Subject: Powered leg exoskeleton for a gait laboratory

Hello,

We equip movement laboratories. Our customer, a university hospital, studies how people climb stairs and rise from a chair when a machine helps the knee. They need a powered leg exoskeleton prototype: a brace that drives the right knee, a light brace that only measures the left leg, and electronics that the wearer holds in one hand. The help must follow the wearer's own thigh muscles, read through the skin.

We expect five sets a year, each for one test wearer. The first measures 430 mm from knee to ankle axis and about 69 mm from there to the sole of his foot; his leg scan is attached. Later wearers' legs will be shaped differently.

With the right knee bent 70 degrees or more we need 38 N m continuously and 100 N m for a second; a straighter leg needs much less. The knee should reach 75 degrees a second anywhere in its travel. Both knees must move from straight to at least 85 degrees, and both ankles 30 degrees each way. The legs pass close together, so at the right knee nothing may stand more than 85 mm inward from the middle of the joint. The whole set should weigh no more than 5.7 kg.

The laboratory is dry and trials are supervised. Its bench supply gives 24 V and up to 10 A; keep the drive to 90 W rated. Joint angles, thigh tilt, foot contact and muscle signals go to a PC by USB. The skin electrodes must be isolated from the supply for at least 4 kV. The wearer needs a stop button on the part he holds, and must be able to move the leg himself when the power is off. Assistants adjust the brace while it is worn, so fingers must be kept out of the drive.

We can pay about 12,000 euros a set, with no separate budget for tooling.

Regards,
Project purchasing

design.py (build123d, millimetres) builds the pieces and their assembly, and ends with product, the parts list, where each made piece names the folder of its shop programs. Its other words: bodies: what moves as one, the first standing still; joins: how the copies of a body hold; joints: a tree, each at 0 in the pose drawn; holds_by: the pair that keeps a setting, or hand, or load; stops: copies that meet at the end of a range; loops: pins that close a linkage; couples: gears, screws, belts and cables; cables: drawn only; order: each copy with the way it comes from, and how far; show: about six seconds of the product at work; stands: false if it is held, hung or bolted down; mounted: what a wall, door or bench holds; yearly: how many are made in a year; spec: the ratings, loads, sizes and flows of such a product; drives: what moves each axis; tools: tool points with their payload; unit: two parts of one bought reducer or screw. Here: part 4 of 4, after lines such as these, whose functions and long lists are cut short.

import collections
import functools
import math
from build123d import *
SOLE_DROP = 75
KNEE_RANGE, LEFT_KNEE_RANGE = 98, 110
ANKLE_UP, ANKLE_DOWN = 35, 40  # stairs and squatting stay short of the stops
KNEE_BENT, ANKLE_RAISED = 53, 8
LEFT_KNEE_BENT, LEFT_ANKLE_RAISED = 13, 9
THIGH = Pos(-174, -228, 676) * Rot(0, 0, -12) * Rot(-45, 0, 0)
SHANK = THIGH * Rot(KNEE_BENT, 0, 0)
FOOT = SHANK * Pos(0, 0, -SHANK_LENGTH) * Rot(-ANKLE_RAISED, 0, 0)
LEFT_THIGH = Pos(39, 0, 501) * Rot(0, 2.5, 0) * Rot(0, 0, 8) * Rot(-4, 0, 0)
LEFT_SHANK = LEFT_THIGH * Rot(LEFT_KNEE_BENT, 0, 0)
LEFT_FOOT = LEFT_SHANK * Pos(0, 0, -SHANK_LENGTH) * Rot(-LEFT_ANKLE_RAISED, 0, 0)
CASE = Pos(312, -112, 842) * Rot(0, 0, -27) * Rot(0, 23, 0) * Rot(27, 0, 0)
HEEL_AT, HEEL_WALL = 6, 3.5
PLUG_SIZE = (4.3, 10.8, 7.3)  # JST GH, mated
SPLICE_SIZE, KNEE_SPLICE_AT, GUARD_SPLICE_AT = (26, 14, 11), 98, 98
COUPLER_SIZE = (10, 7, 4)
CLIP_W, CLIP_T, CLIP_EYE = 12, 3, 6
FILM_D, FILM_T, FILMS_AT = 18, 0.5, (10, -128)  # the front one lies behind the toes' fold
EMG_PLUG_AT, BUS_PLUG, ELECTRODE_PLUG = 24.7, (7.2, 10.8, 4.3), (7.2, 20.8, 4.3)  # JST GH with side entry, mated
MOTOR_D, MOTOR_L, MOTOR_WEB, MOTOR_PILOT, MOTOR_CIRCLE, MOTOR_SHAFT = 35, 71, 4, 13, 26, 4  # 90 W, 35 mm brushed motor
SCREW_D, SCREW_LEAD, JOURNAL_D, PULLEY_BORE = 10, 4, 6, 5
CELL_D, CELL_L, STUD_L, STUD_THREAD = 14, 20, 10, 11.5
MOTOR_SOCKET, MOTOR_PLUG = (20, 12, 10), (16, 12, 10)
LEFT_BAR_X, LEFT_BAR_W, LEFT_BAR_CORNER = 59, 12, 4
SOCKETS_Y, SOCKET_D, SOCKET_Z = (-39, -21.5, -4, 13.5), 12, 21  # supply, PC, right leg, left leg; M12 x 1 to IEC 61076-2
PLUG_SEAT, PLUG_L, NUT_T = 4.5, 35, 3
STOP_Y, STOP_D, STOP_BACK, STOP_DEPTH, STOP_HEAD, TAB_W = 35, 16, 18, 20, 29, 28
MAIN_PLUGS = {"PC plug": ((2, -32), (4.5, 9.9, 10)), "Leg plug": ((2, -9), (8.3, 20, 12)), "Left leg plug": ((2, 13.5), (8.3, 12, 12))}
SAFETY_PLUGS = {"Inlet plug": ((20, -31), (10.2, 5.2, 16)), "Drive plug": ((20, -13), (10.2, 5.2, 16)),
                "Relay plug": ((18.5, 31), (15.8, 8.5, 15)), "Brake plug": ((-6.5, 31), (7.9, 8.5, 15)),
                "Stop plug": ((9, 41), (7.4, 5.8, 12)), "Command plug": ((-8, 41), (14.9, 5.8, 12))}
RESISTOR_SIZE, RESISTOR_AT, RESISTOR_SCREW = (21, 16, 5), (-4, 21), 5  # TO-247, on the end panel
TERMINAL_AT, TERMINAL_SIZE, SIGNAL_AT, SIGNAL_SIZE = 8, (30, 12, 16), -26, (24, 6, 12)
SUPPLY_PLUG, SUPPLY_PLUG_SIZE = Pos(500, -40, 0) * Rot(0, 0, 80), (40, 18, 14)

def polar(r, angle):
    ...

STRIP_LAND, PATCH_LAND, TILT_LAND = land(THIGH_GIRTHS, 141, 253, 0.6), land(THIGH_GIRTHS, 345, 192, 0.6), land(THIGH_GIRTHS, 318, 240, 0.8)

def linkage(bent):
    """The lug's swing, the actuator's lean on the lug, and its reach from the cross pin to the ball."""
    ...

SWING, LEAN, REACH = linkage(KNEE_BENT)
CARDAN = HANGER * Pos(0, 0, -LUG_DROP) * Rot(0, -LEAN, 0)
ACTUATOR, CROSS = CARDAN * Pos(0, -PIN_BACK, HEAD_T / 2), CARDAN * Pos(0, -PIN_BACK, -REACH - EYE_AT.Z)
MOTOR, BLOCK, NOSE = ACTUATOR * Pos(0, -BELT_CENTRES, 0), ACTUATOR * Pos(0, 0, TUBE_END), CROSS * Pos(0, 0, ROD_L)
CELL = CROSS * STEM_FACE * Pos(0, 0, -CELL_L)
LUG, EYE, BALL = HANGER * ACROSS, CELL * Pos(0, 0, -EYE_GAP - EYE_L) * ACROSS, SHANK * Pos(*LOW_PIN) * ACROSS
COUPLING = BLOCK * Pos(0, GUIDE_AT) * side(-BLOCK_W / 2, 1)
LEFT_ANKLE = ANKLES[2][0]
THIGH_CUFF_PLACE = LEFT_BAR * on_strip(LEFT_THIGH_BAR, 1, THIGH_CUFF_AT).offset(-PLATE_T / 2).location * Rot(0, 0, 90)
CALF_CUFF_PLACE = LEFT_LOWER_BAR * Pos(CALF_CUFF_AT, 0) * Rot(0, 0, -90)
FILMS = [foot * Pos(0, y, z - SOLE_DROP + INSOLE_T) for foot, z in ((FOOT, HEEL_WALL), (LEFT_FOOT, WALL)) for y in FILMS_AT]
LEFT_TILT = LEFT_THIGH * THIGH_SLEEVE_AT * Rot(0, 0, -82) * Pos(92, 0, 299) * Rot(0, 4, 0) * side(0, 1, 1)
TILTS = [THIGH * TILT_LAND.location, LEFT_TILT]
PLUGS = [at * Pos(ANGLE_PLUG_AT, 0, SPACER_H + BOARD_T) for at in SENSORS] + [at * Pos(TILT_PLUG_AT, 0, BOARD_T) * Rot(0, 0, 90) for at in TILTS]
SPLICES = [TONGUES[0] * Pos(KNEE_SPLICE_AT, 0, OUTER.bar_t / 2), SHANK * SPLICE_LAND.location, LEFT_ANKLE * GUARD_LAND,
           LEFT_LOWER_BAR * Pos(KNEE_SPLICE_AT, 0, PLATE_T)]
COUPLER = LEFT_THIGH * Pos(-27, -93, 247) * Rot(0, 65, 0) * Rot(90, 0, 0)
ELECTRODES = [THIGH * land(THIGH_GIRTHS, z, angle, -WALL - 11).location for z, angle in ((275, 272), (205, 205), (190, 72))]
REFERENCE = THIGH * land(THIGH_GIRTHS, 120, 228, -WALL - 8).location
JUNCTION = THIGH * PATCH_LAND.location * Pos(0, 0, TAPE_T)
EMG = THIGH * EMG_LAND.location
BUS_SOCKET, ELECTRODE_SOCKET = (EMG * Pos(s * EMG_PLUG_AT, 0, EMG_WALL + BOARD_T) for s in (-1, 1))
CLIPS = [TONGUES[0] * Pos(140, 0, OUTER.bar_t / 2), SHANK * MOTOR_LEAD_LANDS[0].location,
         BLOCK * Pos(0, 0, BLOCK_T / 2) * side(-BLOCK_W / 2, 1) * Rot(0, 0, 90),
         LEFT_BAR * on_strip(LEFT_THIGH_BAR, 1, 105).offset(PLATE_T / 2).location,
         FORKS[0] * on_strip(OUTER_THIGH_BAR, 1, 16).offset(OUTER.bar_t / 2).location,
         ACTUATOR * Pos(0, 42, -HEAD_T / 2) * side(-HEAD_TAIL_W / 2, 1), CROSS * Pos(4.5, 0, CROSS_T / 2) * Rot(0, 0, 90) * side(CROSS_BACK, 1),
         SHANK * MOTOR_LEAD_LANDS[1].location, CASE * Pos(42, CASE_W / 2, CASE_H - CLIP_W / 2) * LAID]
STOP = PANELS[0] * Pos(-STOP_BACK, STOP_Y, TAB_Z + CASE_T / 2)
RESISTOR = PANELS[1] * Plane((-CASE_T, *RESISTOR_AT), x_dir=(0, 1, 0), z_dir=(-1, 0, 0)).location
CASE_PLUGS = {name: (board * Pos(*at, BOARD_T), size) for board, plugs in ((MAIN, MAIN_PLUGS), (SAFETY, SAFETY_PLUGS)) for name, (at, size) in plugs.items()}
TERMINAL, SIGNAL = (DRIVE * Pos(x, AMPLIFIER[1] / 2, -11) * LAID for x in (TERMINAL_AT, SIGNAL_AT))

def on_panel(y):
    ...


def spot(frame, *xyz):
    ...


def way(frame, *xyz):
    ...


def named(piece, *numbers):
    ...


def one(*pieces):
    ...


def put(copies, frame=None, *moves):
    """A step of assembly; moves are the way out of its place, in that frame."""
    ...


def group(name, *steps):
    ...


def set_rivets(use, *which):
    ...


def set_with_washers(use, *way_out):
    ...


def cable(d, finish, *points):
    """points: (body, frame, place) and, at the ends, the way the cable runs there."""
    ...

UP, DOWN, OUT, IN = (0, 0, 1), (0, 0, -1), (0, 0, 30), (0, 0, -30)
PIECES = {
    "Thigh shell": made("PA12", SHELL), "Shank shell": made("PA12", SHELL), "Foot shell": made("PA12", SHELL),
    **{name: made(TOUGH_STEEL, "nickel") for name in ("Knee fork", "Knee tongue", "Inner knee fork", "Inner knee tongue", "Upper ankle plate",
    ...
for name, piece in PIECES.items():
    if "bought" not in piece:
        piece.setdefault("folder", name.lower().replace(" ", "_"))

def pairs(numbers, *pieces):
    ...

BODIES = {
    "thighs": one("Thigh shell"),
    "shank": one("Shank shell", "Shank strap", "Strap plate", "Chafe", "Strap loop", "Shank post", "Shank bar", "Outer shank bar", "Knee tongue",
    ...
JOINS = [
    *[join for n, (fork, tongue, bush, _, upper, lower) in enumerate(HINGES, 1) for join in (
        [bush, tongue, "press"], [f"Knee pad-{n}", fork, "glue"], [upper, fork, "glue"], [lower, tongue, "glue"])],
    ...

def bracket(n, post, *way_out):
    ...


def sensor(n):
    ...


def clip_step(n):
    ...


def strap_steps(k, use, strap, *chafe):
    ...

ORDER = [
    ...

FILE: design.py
    group("guide", put("Guide block-1"), put("Guide bush-1", ACTUATOR, IN), clip_step(3), put(one("Motor socket", "Motor plug"), COUPLING, OUT)),
    group("crosspiece", put("Crosspiece-1"), put("Buffer-2", ACTUATOR, OUT), put("Guide rod-1", ACTUATOR, OUT),
          put("Guide screw-1", ACTUATOR, (0, 30, 0)), clip_step(7)),
    # "wound": with the motor slid inward the endless belt is 5 mm slack; it is hooked on the small pulley, then laid over the large one
    group("actuator", put("Head plate-1"), put("Head lug-1", ACTUATOR, (0, 0, 40)), put("Lug pin-1", ACTUATOR, (0, 40, 0)), clip_step(6),
          put("Bearing housing-1", ACTUATOR, OUT),
          put(named("Housing screw", 1, 2, 3, 4), ACTUATOR, OUT), put(one("Motor", "Motor rotor"), ACTUATOR, (0, 0, -50)),
          put(named("Motor screw", 1, 2, 3, 4), ACTUATOR, OUT), put("Motor choke-1", ACTUATOR, IN), put("@spindle", ACTUATOR, (0, 0, -130)),
          put(pairs((2,), "Thrust bearing seat", "Thrust bearing washer"), ACTUATOR, (0, 0, 40)),
          put("Lock nut-1", ACTUATOR, OUT), put("Bearing spacer-2", ACTUATOR, OUT), put("Screw pulley-1", ACTUATOR, OUT),
          put("Pulley set screw-1", ACTUATOR, (-30, 0, 0)),
          put("Motor pulley-1", ACTUATOR, OUT), put("Motor set screw-1", ACTUATOR, (-30, 0, 0)), {"put": ["Belt-1"], "in_place": "wound"},
          put("Nip guard-1", ACTUATOR, OUT), put(named("Guard screw", 1, 2), ACTUATOR, (0, 0, 40)),
          put("Tube-1", ACTUATOR, (0, 0, -300)), put("Rod bush-1", ACTUATOR, (0, 0, -110)), put("@guide", ACTUATOR, (0, 0, -110)),
          put("Clamp screw-1", ACTUATOR, (-40, 0, 0)), put("@crosspiece", ACTUATOR, (0, 0, -190)),
          put("Guide knob-1", ACTUATOR, (0, 0, 15), (0, 40, 0)), put("@eye", ACTUATOR, IN), put("Clamp screw-2", ACTUATOR, (-40, 0, 0))),

    group("left foot", put("Stirrup-1"), put("Left insole-1", LEFT_FOOT, (0, 0, 90)), put(named("Foot contact sensor", 3, 4), LEFT_FOOT, (0, 0, 90)),
          put("Forefoot strap-1", LEFT_FOOT, IN),
          *strap_steps(5, "stirrup strap", "Foot strap-1", "Narrow chafe-2", "Narrow loop-2"),
          put("@pivot 3", LEFT_FOOT, (-30, 0, 0)), put("@pivot 4", LEFT_FOOT, (30, 0, 0)),
          *set_rivets("stirrup"),
          put("Ankle guard-1", LEFT_ANKLE, (25, 0, 0), (0, 0, 170)), *set_rivets("guards", 0, 1),
          put("Ankle guard-2", LEFT_ANKLE, (-25, 0, 0), (0, 0, 170)), *set_rivets("guards", 2, 3),
          *strap_steps(4, "guard strap", "Ankle strap-1", "Narrow chafe-1", "Narrow loop-1"),
          put("Ankle strap tail-1", LEFT_SHANK, (30, -30, 0)), *sensor(3)),
    group("left linkage", put("@pivot 5"), put("Thigh cuff-1", THIGH_CUFF_PLACE, IN), put(named("Cuff screw", 1, 2), THIGH_CUFF_PLACE, OUT),
          put("Calf cuff-1", CALF_CUFF_PLACE, IN), put(named("Cuff screw", 3, 4), CALF_CUFF_PLACE, OUT), *sensor(4), clip_step(4)),
    group("left brace", put("@left linkage"), put(one("Thigh sleeve", "Top binding", "Knee binding"), LEFT_THIGH, (-60, 30, 0)),
          put("@tilt sensor 2", LEFT_TILT, OUT),
          put(one("Calf sleeve", "Calf binding"), LEFT_SHANK, (-60, 30, 0)), put("@left foot", LEFT_SHANK, (0, 0, -70))),

    group("end panel", put("End panel-1"), put(named("Clinch nut", 1, 2), CASE, (0, 0, 40)), put("Brake resistor-1", RESISTOR, OUT),
          put("Resistor screw-1", RESISTOR, IN), put("Resistor nut-1", RESISTOR, OUT)),
    group("socket panel", put("Socket panel-1"), put(named("Clinch nut", 3, 4), CASE, (0, 0, 10), (-40, 0, 0)),
          put(one("Supply socket", "PC socket", "Tether socket", "Left tether socket"), CASE, (-40, 0, 0)),
          put(named("Socket nut", 1, 2, 3, 4), CASE, (50, 0, 0)), put("Stop button-1", STOP, OUT), put("Button nut-1", STOP, (0, 0, -19), (-40, 0, 0))),
    group("boards", put("Controller board-1"), put(one("Ribbon cable", *MAIN_PLUGS), CASE, OUT),
          put("Safety board-1", CASE, IN), put(one(*SAFETY_PLUGS), CASE, OUT)),
    group("electronics", put("Case tray-1"), put(named("Standoff", *range(1, 9)), CASE, IN), put(one("Amplifier", "Amplifier terminal", "Amplifier plug"), CASE, IN),
          put(named("Amplifier screw", 1, 2, 3, 4), CASE, OUT), put("@boards", CASE, OUT), put(named("Board screw", *range(1, 9)), CASE, OUT),
          put("@end panel", CASE, (-40, 0, 0)), put("@socket panel", CASE, (50, 0, 0)), put(named("Panel screw", 1, 2, 3, 4), CASE, IN),
          put(one("Power plug", "Tether plug", "Left tether plug"), CASE, (30, 0, 0)), clip_step(9)),

    put("Thigh shell-1"), put("@knee hinge 1", THIGH, (-40, 0, 0)), *set_with_washers("outer thigh bar", (0, 0, -30), (0, 150, 0)),
    *bracket(1, "Thigh post-1", (0, 0, -45), (170, 0, 0)),
    put("Shank shell-1", SHANK, (12, 0, 0), (0, 150, 0)), *set_with_washers("outer shank bar"),
    *bracket(2, "Shank post-1", (0, 0, -18), (0, -20, -35), (0, -160, 0)),
    put("@knee hinge 2", THIGH, (60, 0, 0)), *set_rivets("thigh bar"), *set_rivets("shank bar"),
    put("@pivot 1", FOOT, (-30, 0, 0)), *set_rivets("shank ankle", 0, 1), put("@foot shell", FOOT, (8, 0, 0), (0, 0, -90)),
    *set_rivets("foot ankle", 0, 1),
    put("@pivot 2", FOOT, (30, 0, 0)), *set_rivets("shank ankle", 2, 3), *set_rivets("foot ankle", 2, 3),
    *strap_steps(0, "shank strap", "Shank strap-1", "Chafe-1", "Strap loop-1"),
    *strap_steps(1, "lower strap", "Lower thigh strap-1", "Chafe-2", "Strap loop-2"),
    *strap_steps(2, "upper strap", "Upper thigh strap-1", "Chafe-3", "Strap loop-3"),
    *strap_steps(3, "foot strap", "Instep strap-1", "Instep chafe-1", "Instep loop-1"),
    put("Loop tape strip-1", THIGH * STRIP_LAND.location, OUT), put("Loop tape patch-1", JUNCTION, OUT), put("Loom junction-1", JUNCTION, OUT),
    put("@tilt sensor 1", TILTS[0], OUT), put("@EMG unit", EMG, OUT),
    *sensor(1), *sensor(2), *map(clip_step, (1, 2, 5, 8)), put("@actuator", THIGH, (-60, 0, 0)),
    put(named("Actuator pin", 1, 2), THIGH, (-40, 0, 0)),
    put(named("Electrode", 1, 2) + one("Reference electrode"), THIGH, (0, 40, 0), (0, 0, 300)), put("Electrode-3", THIGH, (0, -30, 0), (0, 0, 300)),
    put("@left brace", LEFT_THIGH, (200, 0, 0)), put("Lead coupler-1", COUPLER, OUT),
    put("@electronics", CASE, (0, 0, 100)), put("Supply plug-1", SUPPLY_PLUG, OUT),
]

ROOM = Location()
FRONT, BACK, ALONG, AGAINST = (0, -1, 0), (0, 1, 0), (1, 0, 0), (-1, 0, 0)
LOOM, PINK_LOOM, GREY_LEAD, WHITE_LEAD = "#e4e2e6 plastic", "#d2aeb4 plastic", "#a4a6ae plastic", "#eeeeea plastic"
RED_LEAD, BLUE_LEAD, BROWN_LEAD = "#c8283c plastic", "#8c98b8 plastic", "#9a6248 plastic"
PLUG_TOP, (SPLICE_END, SPLICE_SIDE, _), SPLICE_TOP = PLUG_SIZE[2], Vector(SPLICE_SIZE) / 2, SPLICE_SIZE[2]
CHOKE_Z = -MOTOR_WEB - MOTOR_L - 6.5


def fixed(frame, *places):
    return [("thighs", frame, at) for at in places]


def carried(body, frame, *places):
    return [(body, frame, at) for at in places]


def from_case(n):
    return "thighs", on_panel(SOCKETS_Y[n]), (0, 0, PLUG_SEAT + PLUG_L), UP


def to_board(n, plug):
    at, size = CASE_PLUGS[plug]
    return cable(3, GREY_LEAD, ("thighs", on_panel(SOCKETS_Y[n]), (0, 0, -12), DOWN), ("thighs", at, (size[0] / 2, 0, size[2] - 2.5), AGAINST))


def on_plug(plug, x=0, heading=UP):
    at, size = CASE_PLUGS[plug]
    return "thighs", at, (x, 0, size[2]), heading


def coil(x, y, z, radius, pitch, angles):
    """Turns of spare cable about an axis along X."""
    return [(x + pitch * k / 6, y + polar(radius, angle).X, z + polar(radius, angle).Y) for k, angle in enumerate(angles)]


def drop_leads(n, body):
    """From a splice to its angle board: the supply pair, and the bus."""
    return [cable(1.8, finish, (body, SPLICES[n], (-7, y, SPLICE_TOP), UP), (body, PLUGS[n], (11, 1.6 * y, PLUG_TOP + 9), AGAINST),
                  (body, PLUGS[n], (0, y, PLUG_TOP), DOWN)) for y, finish in ((-2.5, RED_LEAD), (2.5, BLUE_LEAD))]


def clipped(n, body, heading=ALONG):
    return body, CLIPS[n], (0, 0, CLIP_T + CLIP_EYE / 2 + 0.1), heading


def over_the_rim(start, y, *inside):
    """An electrode's lead: up inside the thigh shell, over its rim and down into the EMG board's plug."""
    return cable(1.6, GREY_LEAD, start, *fixed(THIGH, *inside), *fixed(EMG, (16, y, -14), (43, y, -12), (50, y, -3), (42, y, 6)),
                 ("thighs", ELECTRODE_SOCKET, (ELECTRODE_PLUG[0] / 2, y, 2), AGAINST))


def from_film(n, body, foot, limb_body, splice, s):
    """A contact film's lead: along the insole, out over the side and up to the ankle's splice."""
    y, apart = FILMS_AT[n % 2], 2 * (n % 2)
    run = [(s * 8, -85, -67), (s * 24, -30, -62)] if y < 0 else [(s * 20, 14, -65)]
    return cable(1.2, RED_LEAD, (body, FILMS[n], (0, FILM_D / 2, 0.9), BACK) if y < 0 else (body, FILMS[n], (s * FILM_D / 2, 0, 0.9), (s, 0, 0)),
                 *carried(body, foot, *run, (s * 34, 22 - apart, -40), (s * 35, 26 - apart, -2), (s * 52, 30 - apart, 12)),
                 *carried(limb_body, splice, (-58, -s * 20, 14 + apart)), (limb_body, splice, (-SPLICE_END, -s * 3, 4 + apart), ALONG))


# Rails: 24 V, limited to 10 A at the bench supply, by socket 1 to the safety board, and through its 15 A fuse to the amplifier. Its output
# comes back to the board's relay plug; the 16 A relay lies in the motor's lead, which runs on to the plug on the guide block and the choke.
# The amplifier holds the motor to 9.5 A (1120 N) for 1 s and to its rated 3.4 A after that; the full demand, 2.5 V either way, asks 9.5 A.
# When the knee yields, a chopper that is fed from the amplifier's rail holds it under 28 V with the resistor on the end panel: 110 W against 80 W.
# The relay and the amplifier's enable line are dropped, without software, by the stop button, by more than 1290 N in the rod, by any of the
# force sensor's four cores breaking and by a mean current over 4.5 A (9.5 A for 3 s); and by the controller, which watches the knee's angle.
# They are off at power-up, and stay off until the button on the safety board is pressed. The stop button's two contacts, in series, carry
# only the relay coil's 17 mA. There is no brake: stopped or unpowered, the motor is open, and the drive only drags.
# 5 V, 0.5 A from the safety board's fused converter, for the controller (ribbon) and all sensors (sockets 3 and 4).
# The electrodes have +5 V and -5 V, 25 mA, and a return of their own behind the EMG board's 5 kV isolator, which also carries their bus;
# the reference electrode lies on that return through 100 k. Socket 2 is the PC's USB. The bench supply, the PC and their isolators are left out.
# Right leg: tilt board, force sensor and EMG board meet in the junction; its looms run through the splices at knee and ankle, which feed
# the angle boards and take up the foot films, to socket 3. Left leg: the same through its two splices, to socket 4, which has other poles.
# Every sensor's lead has several cores, its supply and its return among them.
# The force sensor's lead and the motor's span the actuator's stroke, and hang in bows that are still slack at the straight leg.
TETHER, TRAILING = [(443, -330, 459), (368, -360, 422), (265, -390, 333), (130, -395, 258)], [(0, -362, 199), (-120, -326, 192)]
OVER_THE_FOOT = [(2, -128, -14), (-58, -96, -8)]
CABLES = [
    cable(5, RED_LEAD, from_case(0), *fixed(ROOM, (402, -205, 765), (412, -198, 662), (442, -190, 540), (472, -175, 330), (484, -150, 100),
                                            (492, -100, 20)), ("thighs", SUPPLY_PLUG, (-20, 0, 8), ALONG)),
    cable(5, GREY_LEAD, from_case(2), *fixed(ROOM, (440, -196, 760), (485, -230, 664), (500, -280, 563), *TETHER), *carried("shank", ROOM, *TRAILING),
          *carried("foot", FOOT, *OVER_THE_FOOT), *carried("shank", SHANK, (-62, -50, -356)), ("shank", SPLICES[1], (-4, -SPLICE_SIDE, 6), BACK)),
    cable(6, LOOM, ("thighs", JUNCTION, (3.5, -15, 7), FRONT),
          *fixed(THIGH, (-104, -78, 325), (-122, -92, 255), (-130, -72, 150), (-108, -48, 60), (-94, -38, 5)),
          *carried("shank", SHANK, (-88, -40, -45), (-78, -32, -88)), ("shank", SPLICES[0], (6, SPLICE_SIDE, 6), FRONT)),
    cable(6, PINK_LOOM, ("thighs", JUNCTION, (-3.5, -15, 7), FRONT),
          *fixed(THIGH, (-90, -66, 312), (-88, -70, 255), (-87, -46, 175), (-83, -12, 122)), clipped(4, "thighs", AGAINST),
          *fixed(THIGH, (-79, -12, 50), (-82, -26, 10)), *carried("shank", SHANK, (-80, -28, -35), (-76, -26, -72)),
          ("shank", SPLICES[0], (-5, SPLICE_SIDE, 6), FRONT)),
    cable(6, LOOM, ("shank", SPLICES[0], (SPLICE_END, 0, 6), ALONG), clipped(0, "shank"),
          *carried("shank", SHANK, (-77, 0, -180), (-75, 0, -222), (-60, 3, -280)), ("shank", SPLICES[1], (SPLICE_END, 0, 6), AGAINST)),
    *[lead for n, body in enumerate(("shank", "shank", "left shank", "left shank")) for lead in drop_leads(n, body)],
    cable(3, GREY_LEAD, ("thighs", PLUGS[4], (0, 0, PLUG_TOP), UP), *fixed(THIGH, (-69, -107, 324), (-86, -78, 345), (-92, -51, 370)),
          ("thighs", JUNCTION, (8, -11, 8), AGAINST)),
    cable(3, GREY_LEAD, ("thighs", BUS_SOCKET, (-BUS_PLUG[0] / 2, 0, 2), AGAINST), *fixed(THIGH, (-80, -60, 287), (-89, -42, 297)),
          ("thighs", JUNCTION, (-8, -7, 5), ALONG)),
    cable(3.5, WHITE_LEAD, ("push rod", CELL, (0, CELL_D / 2, 10), BACK), *carried("push rod", CROSS, (3, 38, -16)), clipped(6, "push rod"),
          *carried("push rod", CROSS, (2, 74, 34), (-2, 128, 56)), *carried("actuator", ACTUATOR, (-6, 156, -160), (-11, 116, -92), (-17, 56, -50)),
          clipped(5, "actuator"), *carried("actuator", ACTUATOR, *coil(-18, 86, 8, 23, 7, range(120, -601, -60))),
          *fixed(THIGH, (-117, 73, 369), (-103, 48, 387), (-106, 16, 358)), ("thighs", JUNCTION, (3, 15, 8), FRONT)),
    cable(5, BLUE_LEAD, on_plug("Relay plug", 4), *fixed(CASE, (-4, 35, 38), (7, 53, 42), (19, 64, 22)), clipped(8, "thighs"),
          *fixed(CASE, (78, 54, -6)),
          *fixed(ROOM, (394, -150, 740), (405, -200, 660), (436, -235, 545), *[(x, y - 6, z) for x, y, z in TETHER]),
          *carried("shank", ROOM, *[(x, y - 6, z) for x, y, z in TRAILING]),
          *carried("foot", FOOT, *[(x - 4, y - 6, z) for x, y, z in OVER_THE_FOOT]), *carried("shank", SHANK, (-76, -54, -352), (-64, -24, -318)),
          clipped(1, "shank"), *carried("shank", SHANK, (-63, -18, -215)), clipped(7, "shank"),
          *carried("shank", SHANK, (-81, -26, -111), (-110, -27, -57), (-134, -4, -15)),
          *carried("actuator", ACTUATOR, (-36, 4, -276)), ("actuator", COUPLING, (-MOTOR_PLUG[0], 0, 5), ALONG)),
    cable(6, LOOM, ("actuator", COUPLING, (MOTOR_SOCKET[0], 0, 5), ALONG), *carried("actuator", ACTUATOR, *coil(-24, 0, -174, 31, 0, (30, 90, 150, 210))),
          clipped(2, "actuator"), *carried("actuator", ACTUATOR, *coil(-31, -4, -178, 27, -7, range(330, 811, 60))),
          *carried("actuator", ACTUATOR, (-30, -42, -140), (-8, -50, -116)), ("actuator", MOTOR, (0, -9.5, CHOKE_Z - 6.5), UP)),
    cable(2, RED_LEAD, ("actuator", MOTOR, (14, 0, CHOKE_Z), ALONG), ("actuator", MOTOR, (26, 0, CHOKE_Z + 11), UP),
          ("actuator", MOTOR, (MOTOR_D / 2, 0, CHOKE_Z + 21), AGAINST)),
    cable(2, "black plastic", ("actuator", MOTOR, (0, -14, CHOKE_Z), FRONT), ("actuator", MOTOR, (0, -26, CHOKE_Z + 11), UP),
          ("actuator", MOTOR, (0, -MOTOR_D / 2, CHOKE_Z + 21), BACK)),
    over_the_rim(("thighs", ELECTRODES[0], (20.5, 0, 2.5), ALONG), -7.5, (-12, -88, 316)),
    over_the_rim(("thighs", ELECTRODES[1], (20.5, 0, 2.5), ALONG), 2.5, (-66, -38, 290)),
    over_the_rim(("thighs", ELECTRODES[2], (20.5, 0, 2.5), ALONG), 7.5, (5, 74, 250), (-45, 56, 280), (-70, -8, 302)),
    over_the_rim(("thighs", REFERENCE, (11, 0, 1.5), ALONG), -2.5, (-48, -54, 200), (-55, -58, 292)),
    from_film(0, "foot", FOOT, "shank", SPLICES[1], -1), from_film(1, "foot", FOOT, "shank", SPLICES[1], -1),

    from_film(2, "left foot", LEFT_FOOT, "left shank", SPLICES[2], 1), from_film(3, "left foot", LEFT_FOOT, "left shank", SPLICES[2], 1),
    cable(5, GREY_LEAD, from_case(3), *fixed(ROOM, (460, -170, 760), (530, -130, 609), (568, -60, 381), (525, 20, 110), (408, 60, 33), (289, 70, 104),
                                             (190, 60, 241), (144, 40, 388)),
          *fixed(LEFT_THIGH, (91, 22, 56), (97, 35, 150), (102, 35, 196), (103, 8, 221), (98, -17, 196)), clipped(3, "thighs", AGAINST),
          *fixed(LEFT_THIGH, (73, -14, 55), (78, -30, -6)), *carried("left shank", LEFT_SHANK, (74, -30, -72)),
          ("left shank", SPLICES[3], (2, -SPLICE_SIDE, 6), BACK)),
    cable(3, BROWN_LEAD, ("thighs", PLUGS[5], (0, 0, PLUG_TOP), UP), *fixed(LEFT_THIGH, (-4, -112, 292), (-24, -100, 278)),
          ("thighs", COUPLER, (-COUPLER_SIZE[0] / 2, 0, 2), ALONG)),
    cable(3, BROWN_LEAD, ("thighs", COUPLER, (COUPLER_SIZE[0] / 2, 0, 2), ALONG),
          *fixed(LEFT_THIGH, (8, -89, 219), (51, -70, 225), (84, -32, 224), (84, -20, 170), (66, -21, 60), (76, -24, -4)),
          *carried("left shank", LEFT_SHANK, (73, -21, -70)), ("left shank", SPLICES[3], (-7, -SPLICE_SIDE, 6), BACK)),
    cable(5, GREY_LEAD, ("left shank", SPLICES[3], (0, SPLICE_SIDE, 6), BACK),
          *carried("left shank", LEFT_SHANK, (90, 32, -114), (120, 26, -155), (138, 22, -215), (104, 15, -272), (72, 24, -310)),
          ("left shank", SPLICES[2], (4, -SPLICE_SIDE, 6), BACK)),
    cable(5, GREY_LEAD, ("left shank", SPLICES[3], (SPLICE_END, 0, 6), ALONG),
          *carried("left shank", LEFT_SHANK, (95, -2, -142), (142, -5, -178), (172, -5, -234), (143, 0, -272), (104, 0, -300)),
          ("left shank", SPLICES[2], (6, 0, SPLICE_TOP), DOWN)),
    to_board(1, "PC plug"), to_board(2, "Leg plug"), to_board(3, "Left leg plug"),
    *[lead for s, finish in ((1, RED_LEAD), (-1, "black plastic")) for lead in (
        cable(2.5, finish, ("thighs", on_panel(SOCKETS_Y[0]), (0, 2 * s, -12), DOWN), *fixed(CASE, (30, 2 * s - 40, 27), (4 + 2 * s, s - 34, 37 - 2 * s)),
              on_plug("Inlet plug", 2.5 * s, DOWN)),
        cable(2.5, finish, on_plug("Drive plug", 2.5 * s),
              *fixed(CASE, (2.5 * s - 5, -3, 38), (2.5 * s + 20, 32, 38), (2.5 * s + 38, 66, 26), (2.5 * s + 54, 66, -4)),
              ("thighs", TERMINAL, (2.5 * s + 7.5, 0, TERMINAL_SIZE[2]), DOWN)),
        cable(2.5, finish, on_plug("Relay plug", -4 - 2 * s),
              *fixed(CASE, (-14 - 2 * s, 40, 37), (-10 - 2 * s, 64 + 2 * s, 28), (12, 78 + 2 * s, 6), (36, 72 + 2 * s, -10 - 1.5 * s)),
              ("thighs", TERMINAL, (-5 - 2.5 * s, 0, TERMINAL_SIZE[2]), DOWN)))],
    *[lead for s in (-1, 1) for lead in (
        cable(1.6, RED_LEAD, ("thighs", STOP, (-7.4, 1.5 * s, 3 - STOP_DEPTH), AGAINST), *fixed(CASE, (15, 39 + 1.5 * s, 24), (-10, 41 + 1.5 * s, 29 - s)),
              on_plug("Stop plug", 1.25 * s, DOWN)),
        cable(2, WHITE_LEAD, on_plug("Brake plug", 2 * s), *fixed(CASE, (2 * s - 46, 35, 35 + 1.5 * s), (-60, 32, 24 + 3 * s)),
              ("thighs", RESISTOR, (-RESISTOR_SIZE[0] / 2, 5.5 * s, 2.5), ALONG)))],
    cable(3, "#d8c83c plastic", on_plug("Command plug"), *fixed(CASE, (-32, 52, 37), (-15, 74, 17), (10, 76, -6)),
          ("thighs", SIGNAL, (0, 0, SIGNAL_SIZE[2]), DOWN)),
]

# The drive: 0.1 N m x 3 on a lead of 4 mm gives 400 N at 85 %, and 7000 rpm give 155 mm/s; 9.5 A give 1120 N.
# Its lever about the knee is 31 mm at the straight leg, 68 at 30 degrees, 94 at 60 and at most 103, where the knee turns 87 degrees a second.
# The wearer asks most of it with the knee bent, on stairs and out of a chair; a leg held out level takes 6 A, for seconds only.
product = {
    "name": "Powered leg exoskeleton prototype",
    "yearly": 5,
    "pieces": PIECES,
    "bodies": BODIES,
    "joins": JOINS,
    # "load": the three unpowered joints swing freely, and the wearer's own leg sets and holds them
    "joints": [
        {"name": "knee", "type": "hinge", "on": "thighs", "moves": "shank", "at": spot(THIGH, 0, 0, 0), "axis": way(THIGH, 1, 0, 0),
         "range": [-KNEE_BENT, KNEE_RANGE - KNEE_BENT]},
        {"name": "ankle", "type": "hinge", "on": "shank", "moves": "foot", "at": spot(FOOT, 0, 0, 0), "axis": way(FOOT, 1, 0, 0),
         "range": [ANKLE_RAISED - ANKLE_UP, ANKLE_RAISED + ANKLE_DOWN], "holds_by": "load"},
        {"name": "actuator swing", "type": "hinge", "on": "thighs", "moves": "lug", "at": spot(LUG, 0, 0, 0), "axis": way(THIGH, 1, 0, 0)},
        {"name": "actuator lean", "type": "hinge", "on": "lug", "moves": "actuator", "at": spot(CARDAN, 0, 0, 0), "axis": way(CARDAN, 0, 1, 0)},
        {"name": "stroke", "type": "slide", "on": "actuator", "moves": "push rod", "at": spot(BLOCK, 0, 0, 0), "axis": way(ACTUATOR, *DOWN),
         "range": [round(linkage(bent)[2] - REACH, 2) for bent in (KNEE_RANGE, 0)]},
        {"name": "screw", "type": "hinge", "on": "actuator", "moves": "screw", "at": spot(ACTUATOR, 0, 0, 0), "axis": way(ACTUATOR, *UP)},
        {"name": "rotor", "type": "hinge", "on": "actuator", "moves": "rotor", "at": spot(MOTOR, 0, 0, 0), "axis": way(ACTUATOR, *UP)},
        {"name": "left knee", "type": "hinge", "on": "thighs", "moves": "left shank", "at": spot(LEFT_THIGH, LEFT_BAR_X, 0, 0),
         "axis": way(LEFT_THIGH, 1, 0, 0),
         "range": [-LEFT_KNEE_BENT, LEFT_KNEE_RANGE - LEFT_KNEE_BENT], "holds_by": "load"},
        {"name": "left ankle", "type": "hinge", "on": "left shank", "moves": "left foot", "at": spot(LEFT_FOOT, 0, 0, 0),
         "axis": way(LEFT_FOOT, 1, 0, 0),
         "range": [LEFT_ANKLE_RAISED - ANKLE_UP, LEFT_ANKLE_RAISED + ANKLE_DOWN], "holds_by": "load"},
    ],
    "loops": [{"between": ["push rod", "shank"], "type": "ball", "at": spot(BALL, 0, 0, 0), "axis": way(THIGH, 1, 0, 0)}],
    # The motor turns the screw, and the screw moves the rod; the couples are written backward, from the knee
    "couples": [{"follows": "screw", "drive": "stroke", "ratio": 360 / SCREW_LEAD, "between": one("Ball screw", "Ball nut"), "unit": True},
                {"follows": "rotor", "drive": "screw", "between": one("Motor pulley", "Screw pulley"), "belt": "Belt-1"}],
    "stops": [*[{"joint": "knee", "at": at, "between": one("Knee tongue", "Knee stop pin")} for at in (-KNEE_BENT, KNEE_RANGE - KNEE_BENT)],
              {"joint": "knee", "at": -KNEE_BENT, "between": one("Inner knee tongue", "Inner knee fork")},
              *[{"joint": joint, "at": raised + at, "between": [f"Stop pin-{n}", f"Upper ankle plate-{n}"]}
                for joint, raised, n in (("ankle", ANKLE_RAISED, 1), ("left ankle", LEFT_ANKLE_RAISED, 4)) for at in (-ANKLE_UP, ANKLE_DOWN)],
              *[{"joint": "left knee", "at": at - LEFT_KNEE_BENT, "between": ["Stop pin-5", "Left shank bar-1"]} for at in (0, LEFT_KNEE_RANGE)]],
    # The torques hold at 60 degrees; toward the straight leg they fall with the lever, to 12 and 35 N m
    "drives": [{"joint": "knee", "by": one("Motor", "Motor rotor"), "rated": 38, "peak": 105, "speed": 85}],
    "tools": [{"on": "Foot shell-1", "at": spot(FOOT, 0, 0, HEEL_WALL - SOLE_DROP), "payload_kg": 4.5}],
    "cables": CABLES,
    "order": ORDER,
    "show": [{"move": {"knee": 40, "ankle": 14}, "seconds": 1}, {"move": {"knee": -50, "ankle": -8}, "seconds": 1.4},
             {"move": {"knee": -20, "ankle": 10, "left knee": 55, "left ankle": -6}, "seconds": 1.3},
             {"move": {"knee": 15, "left knee": 30, "left ankle": 22}, "seconds": 1.1},
             {"move": {"knee": 0, "ankle": 0, "left knee": 0, "left ankle": 0}, "seconds": 1.2}],
    "stands": False,
    # Nothing is bolted down: the wearer's thighs carry shell and sleeve, the skin the electrodes, and a hand the case
    "mounted": one("Thigh shell", "Thigh sleeve", "Case tray", "Reference electrode") + named("Electrode", 1, 2, 3),
    "spec": {"grams": 5700,
             "volts": 24, "watts": 90, "loads": [{"joint": "knee", "newton_metres": 38}]},
}
